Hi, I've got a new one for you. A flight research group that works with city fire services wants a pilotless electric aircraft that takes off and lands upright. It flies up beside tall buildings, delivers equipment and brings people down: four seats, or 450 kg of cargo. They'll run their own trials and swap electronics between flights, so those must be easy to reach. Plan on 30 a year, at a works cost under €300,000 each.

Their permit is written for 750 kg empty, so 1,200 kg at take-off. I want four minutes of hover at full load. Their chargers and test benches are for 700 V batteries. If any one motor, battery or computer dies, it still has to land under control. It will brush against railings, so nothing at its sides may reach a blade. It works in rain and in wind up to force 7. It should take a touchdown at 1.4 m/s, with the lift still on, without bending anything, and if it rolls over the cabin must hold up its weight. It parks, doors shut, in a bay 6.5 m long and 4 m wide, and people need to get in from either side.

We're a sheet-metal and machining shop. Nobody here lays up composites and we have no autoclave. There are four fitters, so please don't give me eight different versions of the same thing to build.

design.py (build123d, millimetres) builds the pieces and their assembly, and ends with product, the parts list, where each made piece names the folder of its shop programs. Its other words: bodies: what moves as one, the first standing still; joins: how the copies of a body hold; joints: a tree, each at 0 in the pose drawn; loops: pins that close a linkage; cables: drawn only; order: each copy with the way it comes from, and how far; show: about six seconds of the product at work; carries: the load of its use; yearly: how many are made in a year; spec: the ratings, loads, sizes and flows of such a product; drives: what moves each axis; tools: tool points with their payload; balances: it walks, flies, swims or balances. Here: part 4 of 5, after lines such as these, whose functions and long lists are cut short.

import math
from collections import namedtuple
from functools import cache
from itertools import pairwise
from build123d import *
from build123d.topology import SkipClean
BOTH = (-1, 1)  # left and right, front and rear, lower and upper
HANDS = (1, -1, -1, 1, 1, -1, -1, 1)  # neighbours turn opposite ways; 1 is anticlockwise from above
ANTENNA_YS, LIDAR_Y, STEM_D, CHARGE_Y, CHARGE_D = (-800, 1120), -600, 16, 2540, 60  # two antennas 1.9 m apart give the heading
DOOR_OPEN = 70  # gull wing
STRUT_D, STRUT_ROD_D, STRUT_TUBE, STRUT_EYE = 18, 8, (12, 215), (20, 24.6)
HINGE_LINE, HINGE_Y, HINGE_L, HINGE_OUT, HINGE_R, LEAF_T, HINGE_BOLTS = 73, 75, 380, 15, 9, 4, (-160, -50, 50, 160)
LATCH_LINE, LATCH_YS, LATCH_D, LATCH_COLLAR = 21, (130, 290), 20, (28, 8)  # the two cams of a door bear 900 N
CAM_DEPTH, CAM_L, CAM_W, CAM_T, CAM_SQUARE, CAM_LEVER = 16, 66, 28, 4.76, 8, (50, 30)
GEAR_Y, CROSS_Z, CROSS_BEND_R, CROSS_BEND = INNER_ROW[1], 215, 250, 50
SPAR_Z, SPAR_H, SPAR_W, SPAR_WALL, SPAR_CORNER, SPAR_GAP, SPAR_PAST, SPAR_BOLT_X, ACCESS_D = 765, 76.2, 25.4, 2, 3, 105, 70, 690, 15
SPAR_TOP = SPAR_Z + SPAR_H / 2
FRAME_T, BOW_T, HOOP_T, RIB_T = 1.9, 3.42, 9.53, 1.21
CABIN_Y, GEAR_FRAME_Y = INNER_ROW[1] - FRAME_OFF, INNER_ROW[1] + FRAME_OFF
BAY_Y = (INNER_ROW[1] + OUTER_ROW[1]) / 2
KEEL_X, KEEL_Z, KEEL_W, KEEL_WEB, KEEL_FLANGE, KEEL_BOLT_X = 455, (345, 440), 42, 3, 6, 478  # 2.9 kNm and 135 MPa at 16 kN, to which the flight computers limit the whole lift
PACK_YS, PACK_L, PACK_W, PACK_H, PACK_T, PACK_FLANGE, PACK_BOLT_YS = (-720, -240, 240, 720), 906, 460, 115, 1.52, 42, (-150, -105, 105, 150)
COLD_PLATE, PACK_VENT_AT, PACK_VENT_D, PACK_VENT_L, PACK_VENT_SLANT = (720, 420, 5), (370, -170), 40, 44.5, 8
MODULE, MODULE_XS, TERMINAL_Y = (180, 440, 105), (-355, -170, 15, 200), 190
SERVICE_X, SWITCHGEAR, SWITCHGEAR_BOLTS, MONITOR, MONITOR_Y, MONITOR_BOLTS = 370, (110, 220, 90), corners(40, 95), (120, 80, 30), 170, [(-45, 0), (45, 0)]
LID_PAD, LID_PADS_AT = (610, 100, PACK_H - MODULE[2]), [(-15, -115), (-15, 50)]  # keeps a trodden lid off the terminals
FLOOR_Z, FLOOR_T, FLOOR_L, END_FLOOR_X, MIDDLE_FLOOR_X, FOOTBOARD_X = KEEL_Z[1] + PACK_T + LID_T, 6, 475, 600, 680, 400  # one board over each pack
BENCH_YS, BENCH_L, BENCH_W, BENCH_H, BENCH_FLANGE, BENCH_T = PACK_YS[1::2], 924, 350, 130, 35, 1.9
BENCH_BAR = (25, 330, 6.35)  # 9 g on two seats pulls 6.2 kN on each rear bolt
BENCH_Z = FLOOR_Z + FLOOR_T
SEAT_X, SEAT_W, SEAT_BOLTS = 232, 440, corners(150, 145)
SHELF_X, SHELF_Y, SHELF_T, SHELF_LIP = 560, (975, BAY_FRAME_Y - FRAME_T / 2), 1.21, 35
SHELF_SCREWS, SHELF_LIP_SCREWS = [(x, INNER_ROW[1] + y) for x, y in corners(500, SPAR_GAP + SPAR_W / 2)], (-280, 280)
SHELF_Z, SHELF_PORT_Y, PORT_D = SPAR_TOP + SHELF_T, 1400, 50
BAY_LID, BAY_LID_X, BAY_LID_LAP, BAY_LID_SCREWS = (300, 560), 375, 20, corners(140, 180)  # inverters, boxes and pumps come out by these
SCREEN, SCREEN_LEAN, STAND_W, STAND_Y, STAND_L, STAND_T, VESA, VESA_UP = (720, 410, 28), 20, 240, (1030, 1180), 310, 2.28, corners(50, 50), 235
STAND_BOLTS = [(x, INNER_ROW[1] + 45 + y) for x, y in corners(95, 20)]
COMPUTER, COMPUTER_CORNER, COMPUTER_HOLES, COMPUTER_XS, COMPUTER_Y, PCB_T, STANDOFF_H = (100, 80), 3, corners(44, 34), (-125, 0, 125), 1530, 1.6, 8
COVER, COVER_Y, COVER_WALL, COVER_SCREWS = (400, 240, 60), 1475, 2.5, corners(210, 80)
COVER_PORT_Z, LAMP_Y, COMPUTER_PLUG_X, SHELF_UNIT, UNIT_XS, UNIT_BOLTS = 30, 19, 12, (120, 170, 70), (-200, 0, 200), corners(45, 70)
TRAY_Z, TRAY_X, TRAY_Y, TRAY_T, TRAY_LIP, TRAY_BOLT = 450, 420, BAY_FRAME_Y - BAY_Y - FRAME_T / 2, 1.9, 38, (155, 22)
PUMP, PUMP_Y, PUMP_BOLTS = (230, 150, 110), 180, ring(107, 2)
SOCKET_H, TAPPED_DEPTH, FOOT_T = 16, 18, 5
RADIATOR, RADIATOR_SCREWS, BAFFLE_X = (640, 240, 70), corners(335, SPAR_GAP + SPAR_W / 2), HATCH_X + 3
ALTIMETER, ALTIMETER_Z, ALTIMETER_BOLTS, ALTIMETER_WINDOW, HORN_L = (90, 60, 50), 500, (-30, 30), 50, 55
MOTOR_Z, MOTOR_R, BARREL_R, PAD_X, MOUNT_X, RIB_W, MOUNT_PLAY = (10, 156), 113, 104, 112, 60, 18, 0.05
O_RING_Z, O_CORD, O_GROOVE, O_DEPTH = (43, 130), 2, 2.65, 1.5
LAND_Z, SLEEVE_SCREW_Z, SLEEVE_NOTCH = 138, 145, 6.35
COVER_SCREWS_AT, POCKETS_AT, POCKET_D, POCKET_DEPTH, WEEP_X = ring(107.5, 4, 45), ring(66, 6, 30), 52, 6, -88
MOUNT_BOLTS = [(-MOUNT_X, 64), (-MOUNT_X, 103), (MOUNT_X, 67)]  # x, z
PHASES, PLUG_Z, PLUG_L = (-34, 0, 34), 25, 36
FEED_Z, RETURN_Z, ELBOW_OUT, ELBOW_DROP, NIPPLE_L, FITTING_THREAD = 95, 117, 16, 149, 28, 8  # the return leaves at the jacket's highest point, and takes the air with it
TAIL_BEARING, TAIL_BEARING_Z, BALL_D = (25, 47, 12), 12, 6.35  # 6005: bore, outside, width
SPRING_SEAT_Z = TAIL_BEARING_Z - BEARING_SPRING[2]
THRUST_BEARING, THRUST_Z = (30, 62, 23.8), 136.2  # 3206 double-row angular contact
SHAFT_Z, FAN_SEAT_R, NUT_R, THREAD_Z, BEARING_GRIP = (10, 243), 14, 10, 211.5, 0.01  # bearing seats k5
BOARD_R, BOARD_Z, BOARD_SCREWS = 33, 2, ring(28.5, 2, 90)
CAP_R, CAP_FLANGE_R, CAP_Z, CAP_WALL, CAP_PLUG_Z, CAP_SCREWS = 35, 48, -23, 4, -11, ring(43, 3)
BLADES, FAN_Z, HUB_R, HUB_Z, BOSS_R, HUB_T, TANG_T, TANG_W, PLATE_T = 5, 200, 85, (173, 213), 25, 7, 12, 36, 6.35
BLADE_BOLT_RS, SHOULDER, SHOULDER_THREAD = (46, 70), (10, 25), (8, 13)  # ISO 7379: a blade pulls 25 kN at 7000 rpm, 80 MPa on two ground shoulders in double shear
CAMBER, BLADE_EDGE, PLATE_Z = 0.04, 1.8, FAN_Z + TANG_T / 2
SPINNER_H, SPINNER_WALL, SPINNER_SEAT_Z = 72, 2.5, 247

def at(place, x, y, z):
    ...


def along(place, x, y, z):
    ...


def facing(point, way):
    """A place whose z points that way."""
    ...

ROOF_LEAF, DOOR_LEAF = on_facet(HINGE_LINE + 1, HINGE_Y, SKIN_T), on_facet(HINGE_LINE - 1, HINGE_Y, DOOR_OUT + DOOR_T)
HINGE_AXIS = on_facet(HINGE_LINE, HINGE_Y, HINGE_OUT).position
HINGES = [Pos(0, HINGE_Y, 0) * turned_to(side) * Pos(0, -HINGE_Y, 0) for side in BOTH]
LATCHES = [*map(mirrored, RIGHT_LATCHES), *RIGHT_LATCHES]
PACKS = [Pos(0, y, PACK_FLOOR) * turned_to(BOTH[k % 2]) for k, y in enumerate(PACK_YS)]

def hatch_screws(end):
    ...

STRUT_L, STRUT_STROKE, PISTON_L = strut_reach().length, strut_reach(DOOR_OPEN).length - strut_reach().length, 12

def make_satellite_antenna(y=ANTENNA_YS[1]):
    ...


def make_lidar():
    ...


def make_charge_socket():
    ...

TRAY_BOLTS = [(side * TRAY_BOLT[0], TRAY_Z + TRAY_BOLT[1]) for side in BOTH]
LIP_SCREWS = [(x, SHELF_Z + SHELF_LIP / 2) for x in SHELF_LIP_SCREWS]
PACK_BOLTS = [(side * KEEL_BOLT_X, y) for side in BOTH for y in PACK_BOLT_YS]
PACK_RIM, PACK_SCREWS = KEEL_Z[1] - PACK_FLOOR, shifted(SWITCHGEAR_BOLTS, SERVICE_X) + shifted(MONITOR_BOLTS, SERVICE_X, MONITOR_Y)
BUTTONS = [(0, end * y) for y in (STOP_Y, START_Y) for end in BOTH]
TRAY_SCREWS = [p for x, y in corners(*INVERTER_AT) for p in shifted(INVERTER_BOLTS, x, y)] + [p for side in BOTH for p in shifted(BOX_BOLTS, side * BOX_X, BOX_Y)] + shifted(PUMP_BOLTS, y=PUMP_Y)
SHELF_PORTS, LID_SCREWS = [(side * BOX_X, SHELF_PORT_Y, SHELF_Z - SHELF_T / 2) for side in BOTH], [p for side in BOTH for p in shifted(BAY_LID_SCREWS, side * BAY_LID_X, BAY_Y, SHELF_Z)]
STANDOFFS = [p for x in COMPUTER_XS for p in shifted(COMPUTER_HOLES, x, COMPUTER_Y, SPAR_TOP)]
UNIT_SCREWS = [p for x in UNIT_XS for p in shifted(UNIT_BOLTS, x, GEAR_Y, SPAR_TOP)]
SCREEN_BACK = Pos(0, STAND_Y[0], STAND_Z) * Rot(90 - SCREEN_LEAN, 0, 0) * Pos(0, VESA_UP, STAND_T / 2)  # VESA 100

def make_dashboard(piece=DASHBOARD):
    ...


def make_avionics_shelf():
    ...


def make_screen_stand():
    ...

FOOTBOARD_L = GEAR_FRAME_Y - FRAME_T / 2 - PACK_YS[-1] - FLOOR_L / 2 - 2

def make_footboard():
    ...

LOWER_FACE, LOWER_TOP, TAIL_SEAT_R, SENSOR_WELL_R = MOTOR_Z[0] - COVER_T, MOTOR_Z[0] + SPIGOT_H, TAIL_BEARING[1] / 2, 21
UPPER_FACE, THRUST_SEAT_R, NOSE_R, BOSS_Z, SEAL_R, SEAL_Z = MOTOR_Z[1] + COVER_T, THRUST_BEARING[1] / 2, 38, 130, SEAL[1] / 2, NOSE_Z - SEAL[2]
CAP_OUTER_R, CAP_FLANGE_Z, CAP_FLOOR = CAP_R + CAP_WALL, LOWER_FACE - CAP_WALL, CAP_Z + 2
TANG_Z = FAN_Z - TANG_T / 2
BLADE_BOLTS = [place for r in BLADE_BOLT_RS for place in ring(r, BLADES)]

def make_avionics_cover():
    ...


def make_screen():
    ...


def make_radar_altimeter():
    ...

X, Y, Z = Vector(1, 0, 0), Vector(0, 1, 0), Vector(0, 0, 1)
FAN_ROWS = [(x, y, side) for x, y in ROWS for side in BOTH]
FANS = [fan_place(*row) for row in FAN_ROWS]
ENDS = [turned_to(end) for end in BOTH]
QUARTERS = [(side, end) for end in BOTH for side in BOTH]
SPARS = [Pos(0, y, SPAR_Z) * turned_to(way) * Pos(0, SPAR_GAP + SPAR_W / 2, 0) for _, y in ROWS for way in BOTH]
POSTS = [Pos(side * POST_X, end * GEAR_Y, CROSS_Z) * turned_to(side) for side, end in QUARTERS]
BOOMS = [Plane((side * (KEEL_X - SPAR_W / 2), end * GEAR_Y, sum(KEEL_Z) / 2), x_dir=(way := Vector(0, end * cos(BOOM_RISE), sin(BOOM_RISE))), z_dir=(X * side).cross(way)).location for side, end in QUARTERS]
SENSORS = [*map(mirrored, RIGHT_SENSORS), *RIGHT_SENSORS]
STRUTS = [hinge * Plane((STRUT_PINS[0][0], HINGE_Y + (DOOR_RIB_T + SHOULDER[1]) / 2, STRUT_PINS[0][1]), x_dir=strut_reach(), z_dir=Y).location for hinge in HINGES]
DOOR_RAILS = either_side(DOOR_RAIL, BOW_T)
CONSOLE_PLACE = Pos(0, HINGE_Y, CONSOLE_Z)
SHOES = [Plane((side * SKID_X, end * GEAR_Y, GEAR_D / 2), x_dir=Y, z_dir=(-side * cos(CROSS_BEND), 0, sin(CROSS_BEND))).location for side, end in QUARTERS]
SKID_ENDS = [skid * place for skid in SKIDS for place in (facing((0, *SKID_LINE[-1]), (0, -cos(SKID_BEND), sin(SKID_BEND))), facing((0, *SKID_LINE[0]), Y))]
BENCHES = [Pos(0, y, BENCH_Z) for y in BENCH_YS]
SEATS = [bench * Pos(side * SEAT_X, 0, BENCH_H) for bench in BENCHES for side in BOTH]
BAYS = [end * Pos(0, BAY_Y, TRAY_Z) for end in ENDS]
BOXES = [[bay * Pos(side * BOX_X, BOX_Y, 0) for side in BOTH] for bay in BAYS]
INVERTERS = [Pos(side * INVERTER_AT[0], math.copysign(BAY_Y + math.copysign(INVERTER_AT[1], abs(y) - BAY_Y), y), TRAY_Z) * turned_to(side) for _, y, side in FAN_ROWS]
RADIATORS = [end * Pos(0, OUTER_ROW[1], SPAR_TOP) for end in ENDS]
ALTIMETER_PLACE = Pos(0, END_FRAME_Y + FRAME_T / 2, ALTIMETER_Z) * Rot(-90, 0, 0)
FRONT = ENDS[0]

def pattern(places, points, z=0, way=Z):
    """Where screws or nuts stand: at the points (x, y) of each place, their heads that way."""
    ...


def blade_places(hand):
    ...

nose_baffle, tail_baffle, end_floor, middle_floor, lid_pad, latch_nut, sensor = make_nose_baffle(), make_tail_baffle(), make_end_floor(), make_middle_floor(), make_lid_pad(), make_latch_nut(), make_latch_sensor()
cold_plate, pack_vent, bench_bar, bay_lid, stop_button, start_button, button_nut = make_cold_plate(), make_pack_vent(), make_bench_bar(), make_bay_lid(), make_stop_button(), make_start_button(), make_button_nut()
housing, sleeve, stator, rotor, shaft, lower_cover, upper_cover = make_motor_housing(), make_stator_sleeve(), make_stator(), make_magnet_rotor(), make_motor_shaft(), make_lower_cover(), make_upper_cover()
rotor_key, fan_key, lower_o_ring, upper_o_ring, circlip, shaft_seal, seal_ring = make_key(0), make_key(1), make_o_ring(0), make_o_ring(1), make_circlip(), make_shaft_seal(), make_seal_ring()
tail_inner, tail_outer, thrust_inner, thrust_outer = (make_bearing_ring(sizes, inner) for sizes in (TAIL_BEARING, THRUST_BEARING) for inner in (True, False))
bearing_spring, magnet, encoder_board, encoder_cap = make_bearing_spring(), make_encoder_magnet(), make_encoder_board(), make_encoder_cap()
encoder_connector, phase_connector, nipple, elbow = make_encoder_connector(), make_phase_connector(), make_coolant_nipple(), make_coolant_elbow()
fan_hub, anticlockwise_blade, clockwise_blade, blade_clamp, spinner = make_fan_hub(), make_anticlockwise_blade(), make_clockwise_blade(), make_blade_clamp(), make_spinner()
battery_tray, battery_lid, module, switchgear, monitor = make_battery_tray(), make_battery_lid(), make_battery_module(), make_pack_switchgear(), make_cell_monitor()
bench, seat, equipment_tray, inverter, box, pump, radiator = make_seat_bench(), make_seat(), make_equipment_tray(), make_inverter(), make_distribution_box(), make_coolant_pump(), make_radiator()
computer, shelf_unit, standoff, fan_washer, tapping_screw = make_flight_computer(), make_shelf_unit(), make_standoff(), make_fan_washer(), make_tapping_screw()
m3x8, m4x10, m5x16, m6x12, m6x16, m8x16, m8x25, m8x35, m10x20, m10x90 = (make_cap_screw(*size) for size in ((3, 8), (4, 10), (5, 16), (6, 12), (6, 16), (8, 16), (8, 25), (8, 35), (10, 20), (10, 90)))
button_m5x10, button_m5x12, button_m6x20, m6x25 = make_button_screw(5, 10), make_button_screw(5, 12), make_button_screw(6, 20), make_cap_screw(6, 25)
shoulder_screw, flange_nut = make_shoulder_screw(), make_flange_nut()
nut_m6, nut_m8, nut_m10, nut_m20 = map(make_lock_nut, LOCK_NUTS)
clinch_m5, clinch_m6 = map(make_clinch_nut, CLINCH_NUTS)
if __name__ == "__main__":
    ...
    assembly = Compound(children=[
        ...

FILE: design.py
        *[fan * housing for fan in FANS],  # Motor housing
        *[fan * facing((x, end * (SPAR_GAP + SPAR_WALL), z), Y * end) * m8x16 for fan in FANS for end in BOTH for x, z in MOUNT_BOLTS],  # Motor bolt
        *[fan * sleeve for fan in FANS],  # Stator sleeve
        *[fan * facing((PAD_X, 0, SLEEVE_SCREW_Z), X) * m6x16 for fan in FANS],  # Sleeve screw
        *[fan * Pos(0, 0, O_RING_Z[0]) * lower_o_ring for fan in FANS],  # Lower jacket O-ring
        *[fan * Pos(0, 0, O_RING_Z[1]) * upper_o_ring for fan in FANS],  # Upper jacket O-ring
        *[fan * stator for fan in FANS],  # Stator
        *[fan * rotor for fan in FANS],  # Magnet rotor
        *[fan * shaft for fan in FANS],  # Motor shaft
        *[fan * rotor_key for fan in FANS],  # Rotor key
        *[fan * fan_key for fan in FANS],  # Fan key
        *[fan * Pos(0, 0, TAIL_BEARING_Z) * tail_inner for fan in FANS],  # Tail bearing inner ring
        *[fan * Pos(0, 0, TAIL_BEARING_Z) * tail_outer for fan in FANS],  # Tail bearing outer ring
        *[fan * Pos(0, 0, SPRING_SEAT_Z) * bearing_spring for fan in FANS],  # Bearing spring
        *[fan * Pos(0, 0, THRUST_Z) * thrust_inner for fan in FANS],  # Thrust bearing inner ring
        *[fan * Pos(0, 0, THRUST_Z) * thrust_outer for fan in FANS],  # Thrust bearing outer ring
        *[fan * circlip for fan in FANS],  # Circlip
        *[fan * shaft_seal for fan in FANS],  # Shaft seal
        *[fan * seal_ring for fan in FANS],  # Shaft spacer
        *[fan * lower_cover for fan in FANS],  # Lower cover
        *[fan * upper_cover for fan in FANS],  # Upper cover
        *[place * m5x16 for place in pattern(FANS, COVER_SCREWS_AT, LOWER_FACE, -Z)],  # Lower cover screw
        *[place * m5x16 for place in pattern(FANS, COVER_SCREWS_AT, UPPER_FACE)],  # Upper cover screw
        *[fan * Pos(0, 0, SHAFT_Z[0]) * magnet for fan in FANS],  # Encoder magnet
        *[fan * Pos(0, 0, BOARD_Z - PCB_T) * encoder_board for fan in FANS],  # Encoder board
        *[place * m3x8 for place in pattern(FANS, BOARD_SCREWS, BOARD_Z - PCB_T, -Z)],  # Encoder board screw
        *[fan * encoder_cap for fan in FANS],  # Encoder cap
        *[place * m4x10 for place in pattern(FANS, CAP_SCREWS, CAP_FLANGE_Z, -Z)],  # Encoder cap screw
        *[fan * facing((-CAP_OUTER_R, 0, CAP_PLUG_Z), -X) * encoder_connector for fan in FANS],  # Encoder connector
        *[fan * facing((-PAD_X, y, PLUG_Z), -X) * phase_connector for fan in FANS for y in PHASES],  # Phase connector
        *[fan * facing((-PAD_X, 0, FEED_Z), -X) * nipple for fan in FANS],  # Coolant nipple
        *[fan * Pos(PAD_X, 0, RETURN_Z) * elbow for fan in FANS],  # Coolant elbow
        *[fan * fan_hub for fan in FANS],  # Fan hub
        *[place * anticlockwise_blade for place in blade_places(1)],  # Anticlockwise blade
        *[place * clockwise_blade for place in blade_places(-1)],  # Clockwise blade
        *[fan * Pos(0, 0, PLATE_Z) * blade_clamp for fan in FANS],  # Blade clamp
        *[place * shoulder_screw for place in pattern(FANS, BLADE_BOLTS, PLATE_Z + PLATE_T)],  # Blade bolt
        *[place * flange_nut for place in pattern(FANS, BLADE_BOLTS, TANG_Z - HUB_T, -Z)],  # Blade nut
        *[fan * Pos(0, 0, HUB_Z[1]) * fan_washer for fan in FANS],  # Fan washer
        *[fan * Pos(0, 0, HUB_Z[1] + 3) * nut_m20 for fan in FANS],  # Fan nut
        *[fan * spinner for fan in FANS],  # Spinner
        *[fan * Pos(0, 0, SPINNER_SEAT_Z) * m6x16 for fan in FANS],  # Spinner screw
        *[place * battery_tray for place in PACKS],  # Battery tray
        *[place * Pos(0, 0, PACK_RIM + PACK_T) * battery_lid for place in PACKS],  # Battery lid
        *[place * Pos(0, 0, -PACK_T) * cold_plate for place in PACKS],  # Cold plate
        *[place * Pos(*PACK_VENT_AT, -PACK_T) * pack_vent for place in PACKS],  # Pack vent
        *[place * Pos(x, 0, 0) * module for place in PACKS for x in MODULE_XS],  # Battery module
        *[place * Pos(SERVICE_X, 0, 0) * switchgear for place in PACKS],  # Pack switchgear
        *[place * Pos(SERVICE_X, MONITOR_Y, 0) * monitor for place in PACKS],  # Cell monitor
        *[place * button_m5x10 for place in pattern(PACKS, PACK_SCREWS, -PACK_T, -Z)],  # Pack screw
        *[place * Pos(x, y, MODULE[2]) * lid_pad for place in PACKS for x, y in LID_PADS_AT],  # Lid pad
        *[Pos(0, y, FLOOR_Z) * end_floor for y in PACK_YS[::3]],  # End floor
        *[Pos(0, y, FLOOR_Z) * middle_floor for y in PACK_YS[1:3]],  # Middle floor
        Pos(0, (FRAME_T + FOOTBOARD_L) / 2 - GEAR_FRAME_Y, FLOOR_Z) * make_footboard(),  # Footboard-1
        *[Pos(x, y + dy, BENCH_Z) * button_m6x20 for y in PACK_YS[::2] for x, dy in PACK_BOLTS],  # Floor bolt
        *[place * bench for place in BENCHES],  # Seat bench
        *[place * Pos(side * KEEL_BOLT_X, 0, BENCH_T) * bench_bar for place in BENCHES for side in BOTH],  # Bench bar
        *[place * m6x25 for place in pattern(BENCHES, PACK_BOLTS, BENCH_T + BENCH_BAR[2])],  # Bench bolt
        *[place * seat for place in SEATS],  # Seat
        *[place * m8x16 for place in pattern(SEATS, SEAT_BOLTS, -BENCH_T, -Z)],  # Seat bolt
        *[place * equipment_tray for place in BAYS],  # Equipment tray
        *[place * facing((x, end * (TRAY_Y - TRAY_T), TRAY_BOLT[1]), Y * -end) * m6x16 for place in BAYS for end in BOTH for x, _ in TRAY_BOLTS],  # Tray bolt
        *[place * facing((x, end * (TRAY_Y + FRAME_T), TRAY_BOLT[1]), Y * end) * nut_m6 for place in BAYS for end in BOTH for x, _ in TRAY_BOLTS],  # Tray nut
        *[place * inverter for place in INVERTERS],  # Inverter
        *[place * box for pair in BOXES for place in pair],  # Distribution box
        *[place * Pos(0, PUMP_Y, 0) * pump for place in BAYS],  # Coolant pump
        *[place * clinch_m6 for place in pattern(BAYS, TRAY_SCREWS, -TRAY_T, -Z)],  # Equipment nut
        *[place * m6x12 for place in pattern(BAYS, TRAY_SCREWS, FOOT_T)],  # Equipment screw
        *[place * radiator for place in RADIATORS],  # Radiator
        *[place * tapping_screw for place in pattern(RADIATORS, RADIATOR_SCREWS, 3)],  # Radiator screw
        FRONT * make_dashboard(),  # Dashboard-1
        Location() * make_avionics_shelf(),  # Avionics shelf-1
        *[place * Pos(side * BAY_LID_X, BAY_Y, SHELF_Z) * bay_lid for place in ENDS for side in BOTH],  # Bay lid
        *[place * clinch_m5 for place in pattern(ENDS, LID_SCREWS, SPAR_TOP, -Z)],  # Bay lid nut
        *[place * button_m5x10 for place in pattern(ENDS, LID_SCREWS, SHELF_Z + SHELF_T)],  # Bay lid screw
        *[place * tapping_screw for place in pattern(ENDS, SHELF_SCREWS, SHELF_Z)],  # Shelf screw
        *[place * facing((x, SHELF_Y[1] - SHELF_T, z), -Y) * tapping_screw for place in ENDS for x, z in LIP_SCREWS],  # Shelf lip screw
        FRONT * make_screen_stand(),  # Screen stand-1
        *[place * m6x16 for place in pattern([FRONT], STAND_BOLTS, SPAR_TOP, -Z)],  # Stand bolt
        *[place * nut_m6 for place in pattern([FRONT], STAND_BOLTS, SHELF_Z + STAND_T)],  # Stand nut
        FRONT * SCREEN_BACK * make_screen(),  # Screen-1
        *[place * m4x10 for place in pattern([FRONT * SCREEN_BACK], VESA, -STAND_T, -Z)],  # Screen screw
        *[place * stop_button for place in pattern([CONSOLE_PLACE], BUTTONS[:2], way=-Z)],  # Stop button
        *[place * start_button for place in pattern([CONSOLE_PLACE], BUTTONS[2:], way=-Z)],  # Start button
        *[place * button_nut for place in pattern([CONSOLE_PLACE], BUTTONS, SHELF_T, -Z)],  # Button nut
        *[Pos(*place) * standoff for place in STANDOFFS],  # Standoff
        *[Pos(x, COMPUTER_Y, SPAR_TOP + STANDOFF_H) * computer for x in COMPUTER_XS],  # Flight computer
        *[Pos(x, y, z + STANDOFF_H + PCB_T) * m3x8 for x, y, z in STANDOFFS],  # Computer screw
        Pos(0, COVER_Y, SHELF_Z) * make_avionics_cover(),  # Avionics cover-1
        *[Pos(x, COVER_Y + y, SHELF_Z + 3) * tapping_screw for x, y in COVER_SCREWS],  # Avionics cover screw
        *[Pos(x, GEAR_Y, SHELF_Z) * shelf_unit for x in UNIT_XS[::2]],  # Radio
        Pos(UNIT_XS[1], GEAR_Y, SHELF_Z) * shelf_unit,  # Standby battery-1
        *[facing(place, -Z) * button_m5x10 for place in UNIT_SCREWS],  # Shelf unit screw
        ALTIMETER_PLACE * make_radar_altimeter(),  # Radar altimeter-1
        *[ALTIMETER_PLACE * facing((x, 0, -FRAME_T), -Z) * button_m5x10 for x in ALTIMETER_BOLTS],  # Altimeter screw
        Location() * make_satellite_antenna(ANTENNA_YS[0]),  # Heading antenna-1
        Location() * make_satellite_antenna(ANTENNA_YS[1]),  # Satellite antenna-1
        Location() * make_lidar(),  # Lidar-1
        Location() * make_charge_socket(),  # Charge socket-1
    ])


# ======== Pieces ========
SKIN, SHEET, BAR, STRONG_BAR, SECTION, STEEL = "aluminium 6061-T4", "aluminium 5052-H32", "aluminium 6061-T6", "aluminium 7075-T6", "aluminium 6063-T6", "alloy steel 42CrMo4"
PALE, ORANGE, DARK = "#e6e1d6 paint", "#ee6436 paint", "#1b1b1e paint"
END_NAMES, SIDE_NAMES, TIP_NAMES = ("Front", "Rear"), ("Left", "Right"), ("Nose", "Tail")
WING_NAMES = [f"{end} {side.lower()}" for end in END_NAMES for side in SIDE_NAMES]


def made(material, finish, *names):
    return {name: {"folder": name.lower().replace(" ", "_"), "material": material, "finish": finish} for name in names}


def bought(what, *names, **facts):
    return {name: {"bought": what, **facts} for name in names}


def each(firsts, *lasts):
    return [f"{first} {last}" for first in firsts for last in lasts]


def thread(male, d, pitch, start, end):
    return {"male": male, "d": d, "pitch": pitch, "from": list(start), "to": list(end)}


def case(what, name, grams, bolts, d=5, finish="dark grey paint"):
    """A bought unit with tapped holes in its base."""
    return bought(what, name, grams=grams, finish=finish, threads=[thread(False, d, {4: 0.7, 5: 0.8, 8: 1.25}[d], (x, y, 0), (x, y, TAPPED_DEPTH)) for x, y in bolts])


TAPED = {  # each tape's length in metres, and the panels that it joins
    "Middle belly tape": (1.4, each(END_NAMES, "cabin belly")),
    "Cabin back tape": (3.7, ["Roof", "Cabin back", *each(WING_NAMES[2:], "quarter")]),
    **{f"{side} roof tape": (0.5, ["Roof", f"Front {side.lower()} quarter"]) for side in SIDE_NAMES},
}
for end, tip in zip(END_NAMES, TIP_NAMES):
    bellies, wings = [f"{end} cabin belly", f"{end} bay belly", f"{tip} belly"], each([end], "left", "right")
    TAPED |= {f"{end} belly tape": (7.5, bellies[:2]), f"{tip} belly tape": (1.7, bellies[1:]), f"{tip} deck tape": (2, [f"{tip} deck", *each(wings, "quarter")] + ["Cabin back"] * (tip == "Tail"))}
    for wing in wings:
        lower, upper = [f"{wing} wing underside", *bellies[::2]], [f"{wing} wing top", f"{wing} quarter", f"{tip} deck"]
        TAPED |= {f"{wing} lower tape": (2.7, [*lower, bellies[1]]), f"{wing} upper tape": (2.4, upper), f"{wing} waist tape": (11, lower + upper)}

PIECES = {
    **made(SKIN, PALE, *each(WING_NAMES, "wing underside", "wing top", "quarter"), *each(END_NAMES, "bay belly", "cabin belly"), *each(TIP_NAMES, "belly", "deck", "hatch"), *each(SIDE_NAMES, "door"), "Roof", "Cabin back"),
    **made(SHEET, "aluminium", *each(END_NAMES, "cabin frame", "gear frame", "bay frame", "wing rib"), *each(TIP_NAMES, "frame", "baffle"), "Floor frame", "Rear floor frame", "Hard point", "Post cheek"),
    **made(SHEET, "aluminium", "Door sill", "Sill web", *each(SIDE_NAMES, "floor ledge"), "Roof rail", "Roof bow", "Roof console", "Door rib", "Strut bracket", "Outlet ring"),
    **made(SHEET, "aluminium", *each(END_NAMES, "door rib", "jamb"), "Door rail", "Battery tray", "Equipment tray", "Avionics shelf", "Seat bench"),
    **made(SHEET, DARK, "Dashboard", "Screen stand", "Bay lid"),
    **made(SHEET, ORANGE, "Duct barrel", "Inlet lip"),
    **made(BAR, DARK, "Inner spar", "Outer spar", "Lower cover", "Upper cover", "Encoder cap"),
    **made(SECTION, DARK, "Motor housing"),
    **made(BAR, "aluminium", "Keel", "Boom", "Shelf bearer", "Hinge bar", "Door beam", "Gear post", "Post foot", "Stator sleeve", "Bench bar", *each(END_NAMES, "roll hoop")),
    **made(BAR, "#3d3733 paint", "Post cap"),
    **made(BAR, PALE, "Skid plug"),
    **made(STRONG_BAR, DARK, "Fan hub", "Blade clamp", "Anticlockwise blade", "Clockwise blade"),
    **made(STEEL, "#3d3733 paint", "Skid", "Cross tube", "Skid shoe"),
    **made(STEEL, "steel", "Motor shaft", "Shaft spacer"),
    **made("stainless steel 304", "stainless steel", "Latch cam", "Battery lid"),
    **made("PA6-GF30", "black plastic", "Duct bracket", "Spinner"),
    **made("PA12", "black plastic", "Avionics cover"),
    **made("plywood", "plywood", "End floor", "Middle floor", "Footboard"),
    **made("FR4", "green plastic", "Encoder board", "Flight computer"),
    **bought("frameless permanent-magnet motor kit 190 x 100, 700 V 80 kW, 145 Nm, 230 Nm for 60 s, with thermistor", "Stator", grams=7400, finish="copper"),
    **bought("frameless permanent-magnet motor kit 190 x 100, 700 V 80 kW, 145 Nm, 230 Nm for 60 s, with thermistor", "Magnet rotor", grams=3900, finish="steel"),
    **bought("BEARING 6005", "Tail bearing inner ring", "Tail bearing outer ring"),
    **bought("bearing preload wave washer for a 47 mm bore, strip 0.46, 3.8 high when free, 130 N at 2", "Bearing spring", grams=2, material="spring steel", finish="blackened steel"),
    **bought("double-row angular contact ball bearing 3206-2RS 30 x 62 x 23.8", "Thrust bearing inner ring", grams=90, finish="steel"),
    **bought("double-row angular contact ball bearing 3206-2RS 30 x 62 x 23.8", "Thrust bearing outer ring", grams=200, finish="steel"),
    **bought("internal circlip DIN 472 62 x 2", "Circlip", grams=11, material="spring steel", finish="blackened steel", flexible=True),
    **bought("rotary shaft seal DIN 3760 38 x 52 x 7", "Shaft seal", grams=12, material="rubber FKM", finish="black rubber"),
    **bought("parallel key DIN 6885 A 8 x 7 x 32", "Rotor key", "Fan key", grams=13, material="steel C45", finish="steel"),
    **bought("ORING 194x2", "Lower jacket O-ring", material="rubber EPDM"),
    **bought("ORING 196x2", "Upper jacket O-ring", material="rubber EPDM"),
    **bought("blanking grommet for a 24 mm hole", "Tip plug", grams=5, material="rubber EPDM", finish="#e6e1d6 plastic"),
    **bought("encoder magnet 8 mm, magnetised across, in a brass carrier screw M6", "Encoder magnet", grams=9, finish="brass", threads=[thread(True, 6, 1, (0, 0, 0), (0, 0, FITTING_THREAD))]),
    **bought("screened 8-pole panel socket M12 x 1.5 with pigtail and plug, IP67", "Encoder connector", grams=25, finish=DARK, threads=[thread(True, 12, 1.5, (0, 0, 0), (0, 0, -FITTING_THREAD))]),
    **bought("screened single-pole socket M20 x 1.5 with locking plug, 1000 V 250 A, IP67", "Phase connector", grams=60, finish=DARK, threads=[thread(True, 20, 1.5, (0, 0, 0), (0, 0, -FITTING_THREAD))]),
    **bought("hose nipple M14 x 1.5 with sealing ring and ear clamp", "Coolant nipple", grams=12, finish=DARK, threads=[thread(True, 14, 1.5, (0, 0, 0), (0, 0, -FITTING_THREAD))]),
    **bought("long-drop swivel hose elbow M14 x 1.5 with crimp sleeve", "Coolant elbow", grams=60, finish="aluminium", threads=[thread(True, 14, 1.5, (0, 0, 0), (-FITTING_THREAD, 0, 0))]),
    **bought("lithium-ion power module 48s4p, 175 V 3.4 kWh, 280 A, 360 A for 30 s, with mica wrap, thermistors, cell-monitoring slave board and terminal covers", "Battery module", grams=14500, finish="#27508c plastic"),
    **case("battery disconnect unit 800 V 350 A: two contactors, precharge, fuse, current sensor and sealed, keyed socket", "Pack switchgear", 1600, SWITCHGEAR_BOLTS),
    **case("battery management and protection master for four slave boards, isoSPI and CAN", "Cell monitor", 250, MONITOR_BOLTS),
    **bought("roll-bonded aluminium cold plate 720 x 420 x 5 with dry-break couplings", "Cold plate", grams=1400, finish="aluminium"),
    **bought("fireproof silicone vent duct 40 mm with burst membrane, 0.2 bar", "Pack vent", grams=30, material="silicone", finish="#e6e1d6 plastic"),
    **bought("liquid-cooled SiC inverter 800 V 180 kW, 245 A, with two fused and switched inputs, two CAN ports and sensorless fallback", "Inverter", grams=3600, finish="aluminium"),
    **bought("power distribution unit 800 V 550 A with fuses, tie contactor, insulation monitor, CAN hub and 24 V 30 A converter", "Distribution box", grams=2600, finish="dark grey paint"),
    **bought("coolant pump unit 24 V: twin 120 W pumps for the drives and one of 40 W for the packs, with tanks and manifold", "Coolant pump", grams=3800, finish="dark grey paint"),
    **bought("two-core radiator 640 x 240 with filler caps and two guarded fans 24 V 200 W", "Radiator", grams=5000, finish=DARK),
    **case("light aircraft seat with four-point harness", "Seat", 4200, SEAT_BOLTS, 8, "#55504a plastic"),
    **case("display 32 inch 24 V 45 W, VESA 100", "Screen", 4000, VESA, 4, "black plastic"),
    **case("data radio and satellite receiver 24 V 25 W", "Radio", 900, UNIT_BOLTS),
    **case("LiFePO4 battery 24 V 8 Ah with protection and thermistor", "Standby battery", 2000, UNIT_BOLTS),
    **case("radar altimeter with landing camera 24 V 8 W, CAN", "Radar altimeter", 300, [(x, 0) for x in ALTIMETER_BOLTS]),
    **bought("emergency stop button 22 mm, two break contacts", "Stop button", grams=70, finish="red plastic", threads=[thread(True, 22, 1, (0, 0, 0), (0, 0, -12))]),
    **bought("guarded push button 22 mm, two make contacts", "Start button", grams=45, finish="green plastic", threads=[thread(True, 22, 1, (0, 0, 0), (0, 0, -12))]),
    **bought("ring nut M22 x 1", "Button nut", grams=3, finish="black plastic", threads=[thread(False, 22, 1, (0, 0, 0), (0, 0, -6))]),
    **bought("satellite and data-link antenna with adhesive gasket", "Satellite antenna", "Heading antenna", grams=180, finish="white plastic"),
    **bought("all-round obstacle lidar 24 V 7 W with adhesive gasket", "Lidar", grams=270, finish="black plastic"),
    **bought("DC charge socket 800 V 80 A with lid and adhesive gasket", "Charge socket", grams=450, finish="dark grey plastic"),
    **bought("curved tinted aircraft glazing 2.1 mm, windscreen", "Windscreen", grams=3400, material="PC", finish="#1d191b plastic"),
    **bought("curved tinted aircraft glazing 2.1 mm, left pane", "Left door glass", grams=2800, material="PC", finish="#1d191b plastic"),
    **bought("curved tinted aircraft glazing 2.1 mm, right pane", "Right door glass", grams=2800, material="PC", finish="#1d191b plastic"),
    **bought("self-adhesive EPDM foam strip 11 x 3, semi-closed cells, 3 kPa", *each(SIDE_NAMES, "door seal"), grams=25, material="foam", finish="black rubber"),
    **bought("polyurethane glazing adhesive, bead 12 x 3", *each(SIDE_NAMES, "door bead"), "Windscreen bead", grams=160, material="TPU", finish="black rubber"),
    **{name: {"bought": f"glass tape 30 x 0.5 laid in epoxy, {metres} m", "grams": round(26 * metres), "finish": "#d8d5c0 plastic"} for name, (metres, _) in TAPED.items()},
    **bought("aluminium butt hinge 380 mm with stainless pin", "Hinge roof leaf", "Hinge door leaf", grams=330, finish="aluminium"),
    **bought("gas spring 8/18 with eyes, 150 mm stroke, 450 N, damped at the end, with steel locking shroud for 1500 N", "Gas strut tube", grams=150, finish=DARK),
    **bought("gas spring 8/18 with eyes, 150 mm stroke, 450 N, damped at the end, with steel locking shroud for 1500 N", "Gas strut rod", grams=225, finish="chrome"),
    **bought("slit rubber bar bush 44.5 x 64 x 70 with collars, 70 Shore A", "Gear bush", grams=170, material="rubber CR", finish="black rubber"),
    **bought("quarter-turn latch 20 mm with detent and T-handle", "Latch body", grams=35, finish="chrome", threads=[thread(True, LATCH_D, 1.5, (0, 0, 0), (0, 0, 1 - CAM_DEPTH))]),
    **bought("ring nut M20 x 1.5", "Latch nut", grams=10, finish="chrome", threads=[thread(False, LATCH_D, 1.5, (0, 0, 0), (0, 0, -6))]),
    **bought("inductive proximity switch 28 x 16 x 10, 24 V, range 8 mm", "Latch sensor", grams=15, finish="black plastic"),
    **bought("self-adhesive rigid phenolic foam strip 100 x 10, mica-faced, fire-resistant", "Lid pad", grams=45, material="foam", finish="grey plastic"),
    **bought("self-adhesive edge grommet strip for 2 mm sheet, 840 long", "Window grommet", grams=19, material="rubber EPDM", finish="black rubber"),
    **bought("self-adhesive edge grommet strip for 2 mm sheet, 570 long", "Wing grommet", grams=13, material="rubber EPDM", finish="black rubber"),
    **bought("self-adhesive edge grommet strip for 2 mm sheet, 220 long", "Loom grommet", grams=5, material="rubber EPDM", finish="black rubber"),
    **bought("open grommet for a 56 mm hole in 3 mm", "Keel grommet", grams=3, material="rubber EPDM", finish="black rubber"),
    **bought("open grommet for a 50 mm hole in 1.2 mm", "Shelf grommet", grams=3, material="rubber EPDM", finish="black rubber"),
    **bought("open grommet for a 50 mm hole in 2 mm", "Hose grommet", grams=3, material="rubber EPDM", finish="black rubber"),
    **bought("open grommet for a 50 mm hole in 3.5 mm", "Floor grommet", grams=3, material="rubber EPDM", finish="black rubber"),
    **bought("quarter-turn latch 20 mm with detent and T-handle", "Latch handle", grams=45, finish=DARK, threads=[thread(False, 5, 0.8, (0, 0, 0.3 - CAM_DEPTH - CAM_T), (0, 0, 0))]),
    # Every machine screw without a lock nut goes in with medium thread-locker; the motors' covers and caps with flange sealant.
    **bought("ISO4762 M3x8", "Encoder board screw", "Computer screw"),
    **bought("ISO4762 M4x10", "Encoder cap screw", "Screen screw"),
    **bought("ISO4762 M5x16", "Lower cover screw", "Upper cover screw"),
    **bought("ISO4762 M6x12", "Equipment screw", "Hard point screw"),
    **bought("ISO4762 M6x16", "Tray bolt", "Stand bolt", "Spinner screw", "Sleeve screw"),
    **bought("ISO4762 M6x25", "Bench bolt"),
    **bought("ISO4762 M8x16", "Motor bolt", "Seat bolt"),
    **bought("ISO4762 M8x25", "Spar bolt"),
    **bought("ISO4762 M8x35", "Post cap screw"),
    **bought("ISO4762 M10x20", "Boom bolt"),
    **bought("ISO4762 M10x90", "Post bolt"),
    **bought("shoulder screw ISO 7379 10 x 25, thread M8, class 12.9", "Blade bolt", "Strut pin", grams=29, material=STEEL, finish="blackened steel", threads=[thread(True, 8, 1.25, (0, 0, -SHOULDER[1]), (0, 0, -SHOULDER[1] - SHOULDER_THREAD[1]))]),
    **bought("all-metal flange lock nut DIN 6927 M8", "Blade nut", "Strut nut", grams=7, material="steel C45", finish="zinc steel", threads=[thread(False, 8, 1.25, (0, 0, 0), (0, 0, 8))]),
    **bought("ISO7380 M5x10", "Bay lid screw", "Pack screw", "Hatch screw", "Shelf unit screw", "Altimeter screw"),
    **bought("ISO7380 M5x12", "Latch screw", "Roof leaf bolt", "Door leaf bolt"),
    **bought("ISO7380 M6x20", "Floor bolt"),
    **bought("TAPPING 4.2x9.5", "Radiator screw", "Shelf screw", "Shelf lip screw", "Avionics cover screw"),
    **bought("ISO7040 M6", "Tray nut", "Stand nut"),
    **bought("ISO7040 M8", "Spar nut", "Post cap nut"),
    **bought("ISO7040 M10", "Post nut", "Boom nut"),
    **bought("ISO10511 M20x1.5", "Fan nut"),
    **bought("ISO7089 M20", "Fan washer"),
    **bought("CLINCH M5", "Hatch nut", "Bay lid nut"),
    **bought("CLINCH M6", "Equipment nut"),
    **bought("STANDOFF M3x8", "Standoff"),
}


# ======== Bodies, joins and joints ========
def copies(name, count=1, k=0):
    """The names of set k (from 0) of so many copies."""
    return [f"{name}-{k * count + n + 1}" for n in range(count)]


def nth(k, *names):
    return [f"{name}-{k + 1}" for name in names]


def blades_of(k):
    return copies("Anticlockwise blade" if HANDS[k] > 0 else "Clockwise blade", BLADES, HANDS[:k].count(HANDS[k]))


def joined(how, first, others):
    return [[first, other, how] for other in others]


SPAR_NAMES = copies("Outer spar", 2) + copies("Inner spar", 4) + copies("Outer spar", 2, 1)
FRAME_NAMES = nth(0, "Nose frame", "Front bay frame", "Front gear frame", "Front cabin frame", "Rear cabin frame", "Rear gear frame", "Rear bay frame", "Tail frame")
WING_OF = [WING_NAMES[2 * (y > 0) + (side > 0)] for _, y, side in FAN_ROWS]
FLOOR_FRAMES = nth(0, "Floor frame", "Rear floor frame")

BODIES, JOINTS, LOOPS = {"airframe": []}, [], []
JOINS = [[spar, frame, "glue"] for spar, frame in zip(SPAR_NAMES, FRAME_NAMES)]
JOINS += [[f"{tape}-1", f"{panel}-1", "glue"] for tape, (_, panels) in TAPED.items() for panel in panels]

for k, fan in enumerate(FANS):
    name = f"fan {k + 1}"
    BODIES[name] = nth(k, "Motor shaft", "Magnet rotor", "Rotor key", "Fan key", "Encoder magnet", "Tail bearing inner ring", "Thrust bearing inner ring", "Shaft spacer")
    BODIES[name] += nth(k, "Fan hub", "Blade clamp", "Fan washer", "Fan nut", "Spinner", "Spinner screw") + blades_of(k) + copies("Blade bolt", len(BLADE_BOLTS), k) + copies("Blade nut", len(BLADE_BOLTS), k)
    JOINTS.append({"name": name, "type": "hinge", "on": "airframe", "moves": name, "at": list(at(fan, 0, 0, THRUST_Z)), "axis": list(along(fan, 0, 0, 1))})
    JOINS += [[*nth(k, *pair), "press"] for pair in (("Stator sleeve", "Motor housing"), ("Tail bearing inner ring", "Motor shaft"), ("Thrust bearing inner ring", "Motor shaft"), ("Shaft seal", "Upper cover"), ("Magnet rotor", "Motor shaft"))]
    JOINS += [[*nth(k, *pair), "glue"] for pair in (("Stator", "Stator sleeve"), ("Duct barrel", "Duct bracket"), ("Inlet lip", "Duct barrel"), ("Outlet ring", "Duct barrel"))]
    JOINS += joined("glue", f"Duct bracket-{k + 1}", SPAR_NAMES[k // 2 * 2 :][:2])
    JOINS += [[f"{WING_OF[k]} wing underside-1", f"Outlet ring-{k + 1}", "glue"], [f"{WING_OF[k]} wing top-1", f"Inlet lip-{k + 1}", "glue"]]
    JOINS += [[f"{WING_OF[k]} wing {skin}-1", frame, "glue"] for skin in ("underside", "top") for frame in FRAME_NAMES[k // 2 * 2 :][:2]]

for k, (side, hinge, strut) in enumerate(zip(SIDE_NAMES, HINGES, STRUTS)):
    door, tube, piston, *handles = each([side.lower()], "door", "strut", "strut rod", "front latch", "rear latch")
    axis, gas_spring = list(along(hinge, 0, -1, 0)), nth(k, "Gas strut tube", "Gas strut rod")
    BODIES[door] = nth(0, *each([side], "door", "door glass", "door bead")) + nth(k, "Hinge door leaf", "Door rib") + nth(k + 2, "Hinge bar") + copies("Door leaf bolt", len(HINGE_BOLTS), k)
    beams, end_ribs, jambs = copies("Door beam", 2, k), nth(k, *each(END_NAMES, "door rib")), nth(k, *each(END_NAMES, "jamb"))
    BODIES[door] += copies("Latch body", 2, k) + copies("Latch nut", 2, k) + nth(2 * k + 1, "Strut pin", "Strut nut") + beams + end_ribs + nth(k, "Door rail")
    BODIES[tube], BODIES[piston] = gas_spring[:1], gas_spring[1:]
    JOINTS += [  # the open door weighs 39 Nm, and its strut lifts 48
        {"name": door, "type": "hinge", "on": "airframe", "moves": door, "at": list(at(hinge, *HINGE_AXIS)), "axis": axis, "range": [0, DOOR_OPEN], "after": dict.fromkeys(handles, 90), "holds_by": gas_spring},
        {"name": tube, "type": "hinge", "on": "airframe", "moves": tube, "at": list(strut.position), "axis": axis},
        {"name": piston, "type": "slide", "on": tube, "moves": piston, "at": list(at(strut, STRUT_TUBE[1], 0, 0)), "axis": list(along(strut, 1, 0, 0))},
    ]
    LOOPS.append({"between": [piston, door], "at": list(at(strut, STRUT_L, 0, 0)), "axis": axis})
    for n, handle in enumerate(handles, 2 * k):
        BODIES[handle] = nth(n, "Latch handle", "Latch cam", "Latch screw")
        JOINTS.append({"name": handle, "type": "hinge", "on": door, "moves": handle, "at": list(LATCHES[n].position), "axis": list(along(LATCHES[n], 0, 0, 1)), "range": [0, 90], "holds_by": nth(n, "Latch body", "Latch handle")})
    JOINS += joined("glue", f"{side} door-1", [f"{side} door bead-1", f"Door rib-{k + 1}", *copies("Latch body", 2, k)]) + [[f"{side} door bead-1", f"{side} door glass-1", "glue"]]
    JOINS += [[f"Door rib-{k + 1}", f"Hinge bar-{k + 3}", "weld"], *joined("weld", f"Strut bracket-{k + 1}", nth(k, "Hinge bar", "Roof rail"))]
    JOINS += [[beam, other, "weld"] for beam, rib in zip(beams, end_ribs) for other in (f"Hinge bar-{k + 3}", f"Door rib-{k + 1}", rib)]
    JOINS += joined("glue", f"{side} door-1", end_ribs + nth(k, "Door rail")) + [[*nth(k, "Door rail", "Door rib"), "weld"]]
    JOINS += joined("weld", f"Roof rail-{k + 1}", jambs) + [[jamb, f"{end} {side.lower()} quarter-1", "glue"] for jamb, end in zip(jambs, END_NAMES)]
    JOINS += joined("glue", f"{side} door seal-1", nth(0, "Roof", *each(END_NAMES, "cabin belly", f"{side.lower()} quarter")))
    JOINS += joined("weld", f"Keel-{k + 1}", FRAME_NAMES[2:6]) + joined("glue", f"Keel-{k + 1}", [*FLOOR_FRAMES, f"Boom-{k + 1}", f"Boom-{k + 3}"])  # no weld softens it at mid-span
    JOINS += [[frame, name, "weld"] for frame in FLOOR_FRAMES for name in nth(k, "Door sill", "Sill web")] + [["Floor frame-1", f"{side} floor ledge-1", "weld"], [*nth(k, "Door sill", "Sill web"), "weld"]]
    JOINS += joined("glue", f"Door sill-{k + 1}", copies("Latch sensor", 2, k))
    JOINS += [[strip, f"{end} cabin belly-1", "glue"] for strip in (f"Door sill-{k + 1}", f"{side} floor ledge-1") for end in END_NAMES]
    JOINS += joined("weld", f"Roof bow-{k + 1}", [*copies("Roof rail", 2), *copies("Hinge bar", 2), "Roof console-1"]) + [[f"Roof bow-{k + 1}", "Roof-1", "glue"]]
    JOINS += joined("weld", f"Roof rail-{k + 1}", nth(0, *each(END_NAMES, "roll hoop"))) + [[f"Roof rail-{k + 1}", "Roof-1", "glue"]]
    JOINS += joined("glue", f"Skid-{k + 1}", copies("Skid plug", 2, k))

for k, (end, tip) in enumerate(zip(END_NAMES, TIP_NAMES)):
    undersides, tops, quarters = (nth(0, *each(WING_NAMES[2 * k :][:2], panel)) for panel in ("wing underside", "wing top", "quarter"))
    forks, bearers = copies("Hard point", 2, k) + copies("Post cheek", 2, k), copies("Shelf bearer", 2, k) + copies("Shelf bearer", 2, k + 2)
    JOINS += joined("weld", f"{end} cabin frame-1", [f"{end} roll hoop-1", *forks]) + joined("weld", f"{end} gear frame-1", forks)
    JOINS += joined("weld", f"{end} bay frame-1", copies("Boom", 2, k) + bearers) + joined("weld", f"{tip} frame-1", copies("Boom", 2, k))
    JOINS += joined("weld", f"{end} gear frame-1", bearers)
    JOINS += [[baffle, frame, "glue"] for baffle in copies(f"{tip} baffle", 2) for frame in (f"{end} bay frame-1", f"{tip} frame-1")]
    JOINS += joined("press", f"Equipment tray-{k + 1}", copies("Equipment nut", len(TRAY_SCREWS), k)) + joined("press", f"{tip} deck-1", copies("Hatch nut", 4, k))  # clinched
    JOINS += joined("press", ("Dashboard-1", "Avionics shelf-1")[k], copies("Bay lid nut", len(LID_SCREWS), k))  # clinched
    for frame, grommets in (("cabin", copies("Loom grommet", 2, 2 * k)), ("gear", copies("Loom grommet", 2, 2 * k + 1) + copies("Wing grommet", 2, k)), ("bay", copies("Window grommet", 2, k))):
        JOINS += joined("glue", f"{end} {frame} frame-1", grommets)
    JOINS += joined("glue", f"{end} cabin belly-1", [*FLOOR_FRAMES * k, f"{end} cabin frame-1"]) + joined("glue", f"{end} bay belly-1", [f"{end} gear frame-1", f"{end} bay frame-1"])
    JOINS += joined("glue", f"{tip} frame-1", [f"{tip} belly-1", f"{tip} deck-1"])
    JOINS += joined("glue", f"{end} roll hoop-1", ["Roof-1", *quarters]) + joined("glue", f"{end} bay frame-1", quarters)
    JOINS += [[f"{end} wing rib-{n + 1}", skins[n], "glue"] for skins in (undersides, tops) for n in range(2)]

for k in range(len(QUARTERS)):
    JOINS += joined("weld", f"Skid shoe-{k + 1}", [f"Skid-{k % 2 + 1}", f"Cross tube-{k // 2 + 1}"])
    JOINS += [[*nth(k, "Gear post", "Post foot"), "weld"], [f"Gear bush-{k + 1}", f"Cross tube-{k // 2 + 1}", "glue"]]
    JOINS += joined("glue", f"Battery tray-{k + 1}", copies("Battery module", len(MODULE_XS), k) + nth(k, "Cold plate", "Battery lid", "Pack vent"))  # modules and cold plate with an adhesive that conducts heat
    JOINS += [[pad, module, "glue"] for pad in copies("Lid pad", 2, k) for module in copies("Battery module", len(MODULE_XS), k)]

JOINS += joined("press", "Avionics shelf-1", copies("Standoff", len(STANDOFFS)))  # clinched
JOINS += joined("glue", "Footboard-1", FRAME_NAMES[2:4])
JOINS += joined("glue", "Windscreen bead-1", nth(0, "Windscreen", "Roof", "Nose deck", "Front left quarter", "Front right quarter")) + joined("glue", "Roof-1", nth(0, "Heading antenna", "Lidar"))
JOINS += joined("glue", "Cabin back-1", ["Rear bay frame-1", "Satellite antenna-1"]) + [["Charge socket-1", "Tail deck-1", "glue"]]


# ======== Order of assembly ========
def put(names, *moves):
    """The moves lead from the place outward."""
    names = [names] if isinstance(names, str) else names
    if len(moves) == 1:
        return {"put": names, "from": list(moves[0].normalized()), "travel": moves[0].length}
    return {"put": names, "path": [list(move) for move in moves]} if moves else {"put": names}


def group(name, *steps):
    return {"group": name, "steps": list(steps)}


def frame_steps():
    steps = [put("Floor frame-1"), put(copies("Keel", 2), Z * 300), put("Rear floor frame-1", Z * -300), put("Floor grommet-1", Y * -30, Z * -200)]
    for k, side in enumerate(BOTH):
        steps += [put(f"{SIDE_NAMES[k]} floor ledge-1", X * -70 * side, Z * 300), put(f"Door sill-{k + 1}", Z * 100), put(f"Sill web-{k + 1}", X * -30 * side, Z * 100)]
    for k, (end, tip) in enumerate(zip(END_NAMES, TIP_NAMES)):
        out, up_boom = Y * BOTH[k], along(BOOMS[2 * k], 1, 0, 0)
        steps += [put(f"{end} cabin frame-1", out * 320), put(f"{end} roll hoop-1", Z * 400), put(f"{end} gear frame-1", out * 50), put(copies("Boom", 2, k), up_boom * 320)]
        for n, side in enumerate(BOTH):
            steps += [put(copies("Boom bolt", 2, 2 * k + n), X * -80 * side, Z * -400), put(copies("Boom nut", 2, 2 * k + n), X * 80 * side, Z * -400)]
        steps += [
            put(copies("Hard point", 2, k) + copies("Post cheek", 2, k), Z * 1400), put(copies("Hard point screw", 4, k), Z * 1400), put(copies("Shelf bearer", 2, k + 2), Z * 1400),
            group(f"{end} tray", put(f"Equipment tray-{k + 1}"), put(copies("Equipment nut", len(TRAY_SCREWS), k), Z * -30)), put(f"@{end} tray", Z * 1400),
            put(copies("Shelf bearer", 2, k), Z * 1100), put(f"{end} bay frame-1", up_boom * 400), put(f"{tip} frame-1", up_boom * 100),
        ]
    for k, end in enumerate(END_NAMES):
        out = Y * BOTH[k]
        for n, way in enumerate(BOTH):
            steps += [put(copies("Tray bolt", 2, 2 * k + n), out * -45 * way, Z * 100, X * 50, Z * 1300), put(copies("Tray nut", 2, 2 * k + n), out * 50 * way, Z * 1400)]
            steps += [put(copies(("Wing grommet", "Window grommet")[n], 2, k), out * 50 * way, Z * 1300), put(f"Hose grommet-{2 * k + n + 1}", out * -30 * way, Z * -200)]
            steps += [put(name, out * 40 * way, X * 700 * side) for name, side in zip(copies("Loom grommet", 2, 2 * k + n), BOTH)]
        steps += [put(copies("Inverter", 4, k) + copies("Distribution box", 2, k) + nth(k, "Coolant pump"), Z * 1400), put(copies("Equipment screw", len(TRAY_SCREWS), k), Z * 1400)]
    steps += [put(f"Keel grommet-{k + 1}", along(pack, 700, 0, 0)) for k, pack in enumerate(PACKS)]
    for k, (name, place) in enumerate(zip(SPAR_NAMES, SPARS)):
        steps += [put(name, along(place, 0, -40, 0), Z * 1200), put(copies("Spar bolt", 2, k), along(place, 0, -80, 0), Z * 1200), put(copies("Spar nut", 2, k), along(place, 0, 40, 0), Z * 1200)]
    return steps + [
        put("Radar altimeter-1", Y * 100), put(copies("Altimeter screw", 2), Y * -40, Z * -300), put(copies("Radiator", 2), Z * 700), put(copies("Radiator screw", 8), Z * 700),
        put(copies("Nose baffle", 2) + copies("Tail baffle", 2), Z * 1000),
    ]


def motor_steps(k):
    """One motor is built on the bench, let down into its duct, slid in between its spars and bolted."""
    n, fan = k + 1, FANS[k]
    up, out, aft = along(fan, 0, 0, 1), along(fan, 1, 0, 0), along(fan, 0, 1, 0)
    return [
        group(f"sleeve {n}", put(f"Stator sleeve-{n}"), put(f"Stator-{n}", up * 140), put(f"Upper jacket O-ring-{n}", up * -110), put(f"Lower jacket O-ring-{n}", up * -20)),
        group(
            f"rotor {n}", put(f"Motor shaft-{n}"), put(f"Rotor key-{n}", out * 30), put(f"Magnet rotor-{n}", up * -130),
            put(nth(k, "Tail bearing inner ring", "Tail bearing outer ring"), up * -40), put(f"Encoder magnet-{n}", up * -20),
        ),
        group(
            f"head {n}", put(f"Upper cover-{n}"), put(nth(k, "Thrust bearing inner ring", "Thrust bearing outer ring"), up * -50),
            put(f"Circlip-{n}", up * -20), put(f"Shaft seal-{n}", up * 20),
        ),
        group(
            f"motor {n}", put(f"Motor housing-{n}"), put(f"@sleeve {n}", up * 140), put(f"Sleeve screw-{n}", out * 40), put(f"Lower cover-{n}", up * -30), put(copies("Lower cover screw", 4, k), up * -30),
            put(f"Bearing spring-{n}", up * 160), put(f"@rotor {n}", up * 160), put(f"@head {n}", up * 130), put(copies("Upper cover screw", 4, k), up * 110), put(f"Shaft spacer-{n}", up * 100), put(f"Fan key-{n}", out * 120),
            put(f"Encoder board-{n}", up * -20), put(copies("Encoder board screw", 2, k), up * -20), put(f"Encoder cap-{n}", up * -30), put(copies("Encoder cap screw", 3, k), up * -50),
            put(nth(k, "Encoder connector", "Coolant nipple") + copies("Phase connector", 3, k), out * -110), put(f"Coolant elbow-{n}", out * 30),
        ),
        put(f"Duct bracket-{n}", up * 200), put(f"Duct barrel-{n}", X * 600 * FAN_ROWS[k][2]), put(f"Outlet ring-{n}", up * -100), put(f"@motor {n}", out * 145, up * 350),
        *(put(copies("Motor bolt", len(MOUNT_BOLTS), 2 * k + m), aft * 60 * way, up * -250) for m, way in enumerate(BOTH)),
    ]


def cabin_steps():
    steps = [put("Footboard-1", Y * 300, Z * 1500)]
    for k in range(len(PACKS)):
        contents = copies("Battery module", len(MODULE_XS), k) + nth(k, "Cell monitor")
        steps += [
            group(
                f"pack {k + 1}", put(f"Battery tray-{k + 1}"), put(f"Pack switchgear-{k + 1}", along(PACKS[k], -10, 0, 0), Z * 150), put(contents, Z * 150), put(copies("Lid pad", 2, k), Z * 50),
                put(copies("Pack screw", len(PACK_SCREWS), k), Z * -30), put(nth(k, "Cold plate", "Pack vent"), Z * -30), put(f"Battery lid-{k + 1}", Z * 50),
            ),
            put(f"@pack {k + 1}", Z * 1500),
        ]
    steps += [put(copies("End floor", 2) + copies("Middle floor", 2), Z * 1500)]
    seats = []
    for k in (1, 0):
        seats += [group(f"seats {k + 1}", put(f"Seat bench-{k + 1}"), put(copies("Seat", 2, k), Z * 50), put(copies("Seat bolt", 8, k), Z * -160)), put(f"@seats {k + 1}", Z * 20, Y * -200, Z * 1500)]
    behind = along(FRONT * SCREEN_BACK, 0, 0, -1)
    return steps + [
        group(
            "dashboard", put("Dashboard-1"), put("Shelf grommet-1", Z * 60), put("Screen stand-1", Z * 50), put(copies("Stand bolt", 4), Z * -30), put(copies("Stand nut", 4), Z * 50, Y * -700),
            put(copies("Bay lid nut", len(LID_SCREWS)), Z * -30), put("Screen-1", behind * -200), put(copies("Screen screw", 4), behind * 30, X * 700),
        ),
        group(
            "avionics", put("Avionics shelf-1"), put(copies("Shelf grommet", 3)[1:], Z * 60), put(copies("Standoff", len(STANDOFFS)) + copies("Bay lid nut", len(LID_SCREWS), 1), Z * -20),
            put(copies("Flight computer", 3), Z * 50), put(copies("Computer screw", len(STANDOFFS)), Z * 50),
            put(nth(0, "Avionics cover", "Standby battery") + copies("Radio", 2), Z * 80), put(copies("Avionics cover screw", 4), Z * 100), put(copies("Shelf unit screw", len(UNIT_SCREWS)), Z * -30),
        ),
        put("@dashboard", Z * 1100), put("@avionics", Z * 1100), put(copies("Shelf screw", 8), Z * 1100),
        *(put(copies("Shelf lip screw", 2, k), Y * -40 * end, Z * 1000) for k, end in enumerate(BOTH)),
        put(copies("Bay lid", 4), Z * 1100), put(copies("Bay lid screw", 2 * len(LID_SCREWS)), Z * 1100),
        *seats, put(copies("Bench bar", 4), Z * 1500), put(copies("Floor bolt", 2 * len(PACK_BOLTS)) + copies("Bench bolt", 2 * len(PACK_BOLTS)), Z * 1500),
        group(
            "roof frame", put("Roof rail-1"), put(copies("Roof bow", 2), Z * 300), put("Roof rail-2", X * 100), put(copies("Hinge bar", 2), Z * 300),
            put([*copies("Strut bracket", 2), "Roof console-1"], Z * -250), put(copies("Stop button", 2) + copies("Start button", 2), Z * -250), put(copies("Button nut", 4), Z * 200),
            *(put(nth(k, *each(END_NAMES, "jamb")), X * 100 * side) for k, side in enumerate(BOTH)),
        ),
        put("@roof frame", Z * 400),
    ]


def laid(*names):
    """Tape and adhesive go on wet."""
    return [{"put": [f"{name}-1"], "in_place": "poured"} for name in names]


def lower_skin_steps():
    steps = [put(f"{wing} wing underside-1", along(FANS[WING_OF.index(wing)], 0, 0, -700)) for wing in WING_NAMES]
    steps += [put(copies(f"{end} wing rib", 2), Z * 1100) for end in END_NAMES]
    steps += [put(f"{name}-1", Z * -800) for name in each(END_NAMES, "cabin belly", "bay belly") + each(TIP_NAMES, "belly")]
    steps += laid(*each(["Middle", *END_NAMES, *TIP_NAMES], "belly tape"), *each(WING_NAMES, "lower tape", "waist tape"))
    for k, place in enumerate(POSTS):
        steps += [group(f"post {k + 1}", put(f"Gear post-{k + 1}"), put(f"Post foot-{k + 1}", Z * -50)), put(f"@post {k + 1}", Z * -400)]
        steps += [put(copies("Post bolt", 2, k), along(place, -110, 0, 0), Z * 1400), put(copies("Post nut", 2, k), along(place, 14.5, 0, 0), Z * 1400)]
    return steps


def upper_skin_steps():
    steps = [put(f"{wing} wing top-1", Z * 1100) for wing in WING_NAMES] + laid(*each(WING_NAMES, "upper tape"))
    for k, tip in enumerate(TIP_NAMES):
        screws = [(4 * k + n + 1, along(place, 0, 0, 1)) for n, place in enumerate(hatch_screws(BOTH[k]))]
        steps += [group(f"{tip} deck", put(f"{tip} deck-1"), *(put(f"Hatch nut-{n}", out * -20, Z * -700) for n, out in screws)), put(f"@{tip} deck", Z * 1100), *laid(f"{tip} deck tape")]
        steps += [put(f"{tip} hatch-1", Z * 1100), *(put(f"Hatch screw-{n}", out * 1100) for n, out in screws)]
    steps += [put(f"{name}-1", Z * 1100) for name in each(WING_NAMES, "quarter") + ["Cabin back", "Roof", "Satellite antenna", "Heading antenna", "Lidar", "Charge socket"]]
    return steps + laid("Cabin back tape", *each(SIDE_NAMES, "roof tape")) + [put(f"Tip plug-{k + 1}", Y * 30 * end) for k, end in enumerate(BOTH)]


def door_steps(k):
    """What is fitted from inside comes in by the windscreen's opening."""
    side, n, out = SIDE_NAMES[k], k + 1, X * BOTH[k]
    roof, leaf, pin = (along(place, 0, 0, 1) for place in (HINGES[k] * ROOF_LEAF, HINGES[k] * DOOR_LEAF, STRUTS[k]))
    latches = [(m, along(LATCHES[m], 0, 0, 1)) for m in (2 * k, 2 * k + 1)]
    from_sill, from_roof = (Z * 450, Y * -760, out * -300, Z * 380, Y * -2600), (Z * -150, out * -70, Y * -600, out * -300, Z * 150, Y * -800, Z * 600)
    return [
        put(f"{side} door seal-1", out * 1300 + Z * 170),
        group(
            f"{side} door frame", put(f"Door rib-{n}"), put(f"Hinge bar-{n + 2}", leaf * 100), put(copies("Door beam", 2, k), leaf * -100),
            *(put(f"{name} door rib-{n}", Y * 50 * end) for name, end in zip(END_NAMES, BOTH)), put(f"Door rail-{n}", along(DOOR_RAILS[k], -100, 0, 0)),
        ),
        group(
            f"{side} door", put(f"{side} door-1"), put(f"@{side} door frame", out * -400), *laid(f"{side} door bead"), put(f"{side} door glass-1", out * 300),
            *(step for m, way in latches for step in (put(nth(m, "Latch body", "Latch handle"), way * 150), put(nth(m, "Latch nut"), way * -400))),
            put(nth(k, "Hinge door leaf", "Hinge roof leaf"), leaf * 100), put(copies("Door leaf bolt", len(HINGE_BOLTS), k), leaf * 100),
        ),
        put(f"@{side} door", out * 1300 + Z * 170), put(copies("Roof leaf bolt", len(HINGE_BOLTS), k), roof * 200),
        *(put(nth(m, "Latch cam"), way * -5, along(LATCHES[m], -40, 0, 0), way * -180, *from_sill) for m, way in latches),
        *(put(nth(m, "Latch screw"), way * -180, *from_sill) for m, way in latches),
        *(put(nth(m, "Latch sensor"), along(SENSORS[m], 0, 0, 5), way * -180, *from_sill) for m, way in latches),
        put(nth(k, "Gas strut tube", "Gas strut rod"), *from_roof),
        *(put(copies(name, 2, k), pin * 60 * way, *from_roof) for name, way in (("Strut pin", 1), ("Strut nut", -1))),
    ]


def gear_steps():
    steps = [group(f"arch {k + 1}", put(f"Cross tube-{k + 1}"), *(put(f"Skid shoe-{n + 1}", along(SHOES[n], 0, 0, -60)) for n in (2 * k, 2 * k + 1))) for k in range(2)]
    return steps + [
        group(
            "skid gear", put("Skid-1"), *(put(f"@arch {n}", along(SHOES[0], 0, 0, 100)) for n in (1, 2)), put("Skid-2", along(SHOES[1], 0, 0, -100)),
            *(put(f"Skid plug-{k + 1}", along(place, 0, 0, 60)) for k, place in enumerate(SKID_ENDS)), {"put": copies("Gear bush", 4), "in_place": "opened"},
        ),
        put("@skid gear", Z * -200), put(copies("Post cap", 4), Z * -250),
        *(put(copies("Post cap screw", 2, k), Z * 40, along(post, 600, 0, 0), Z * -400) for k, post in enumerate(POSTS)), put(copies("Post cap nut", 8), Z * -250),
    ]


def fan_steps(k):
    n, up = k + 1, along(FANS[k], 0, 0, 1)
    return [
        group(f"fan {n}", put(f"Fan hub-{n}"), put(blades_of(k), up * 70), put(f"Blade clamp-{n}", up * 50), put(copies("Blade bolt", len(BLADE_BOLTS), k), up * 80), put(copies("Blade nut", len(BLADE_BOLTS), k), up * -40)),
        *(put(name, up * 200) for name in (f"Inlet lip-{n}", f"@fan {n}", *nth(k, "Fan washer", "Fan nut", "Spinner", "Spinner screw"))),
    ]


ORDER = [
    *frame_steps(), *(step for k in range(len(FANS)) for step in motor_steps(k)), *lower_skin_steps(), *cabin_steps(), *upper_skin_steps(),
    *door_steps(0), *door_steps(1), *laid("Windscreen bead"), put("Windscreen-1", Z * 700), *gear_steps(), *(step for k in range(len(FANS)) for step in fan_steps(k)),
]


POWER, SIGNAL, HOSE = "black rubber", "dark grey rubber", "black rubber"


def cable(d, finish, *stops):
    return {"d": d, "finish": finish, "through": [["airframe", list(point), list(way.normalized())] for point, way in stops]}


def via(place, x, y, z, way):
    return at(place, x, y, z), along(place, *way)


def socket(place, size, port, way=Z):
    return via(place, *port[:2], size[2] + SOCKET_H, way)


def nearest_socket(place, size, ports, point):
    return min((socket(place, size, port, -Z) for port in ports), key=lambda stop: (stop[0] - point).length)


def arch(d, finish, start, end, z):
    """From one upright socket to another, over a crown at z."""
    middle, span = (start[0] + end[0]) / 2, end[0] - start[0]
    return cable(d, finish, start, (Vector(middle.X, middle.Y, z), Vector(span.X, span.Y, 0)), end)
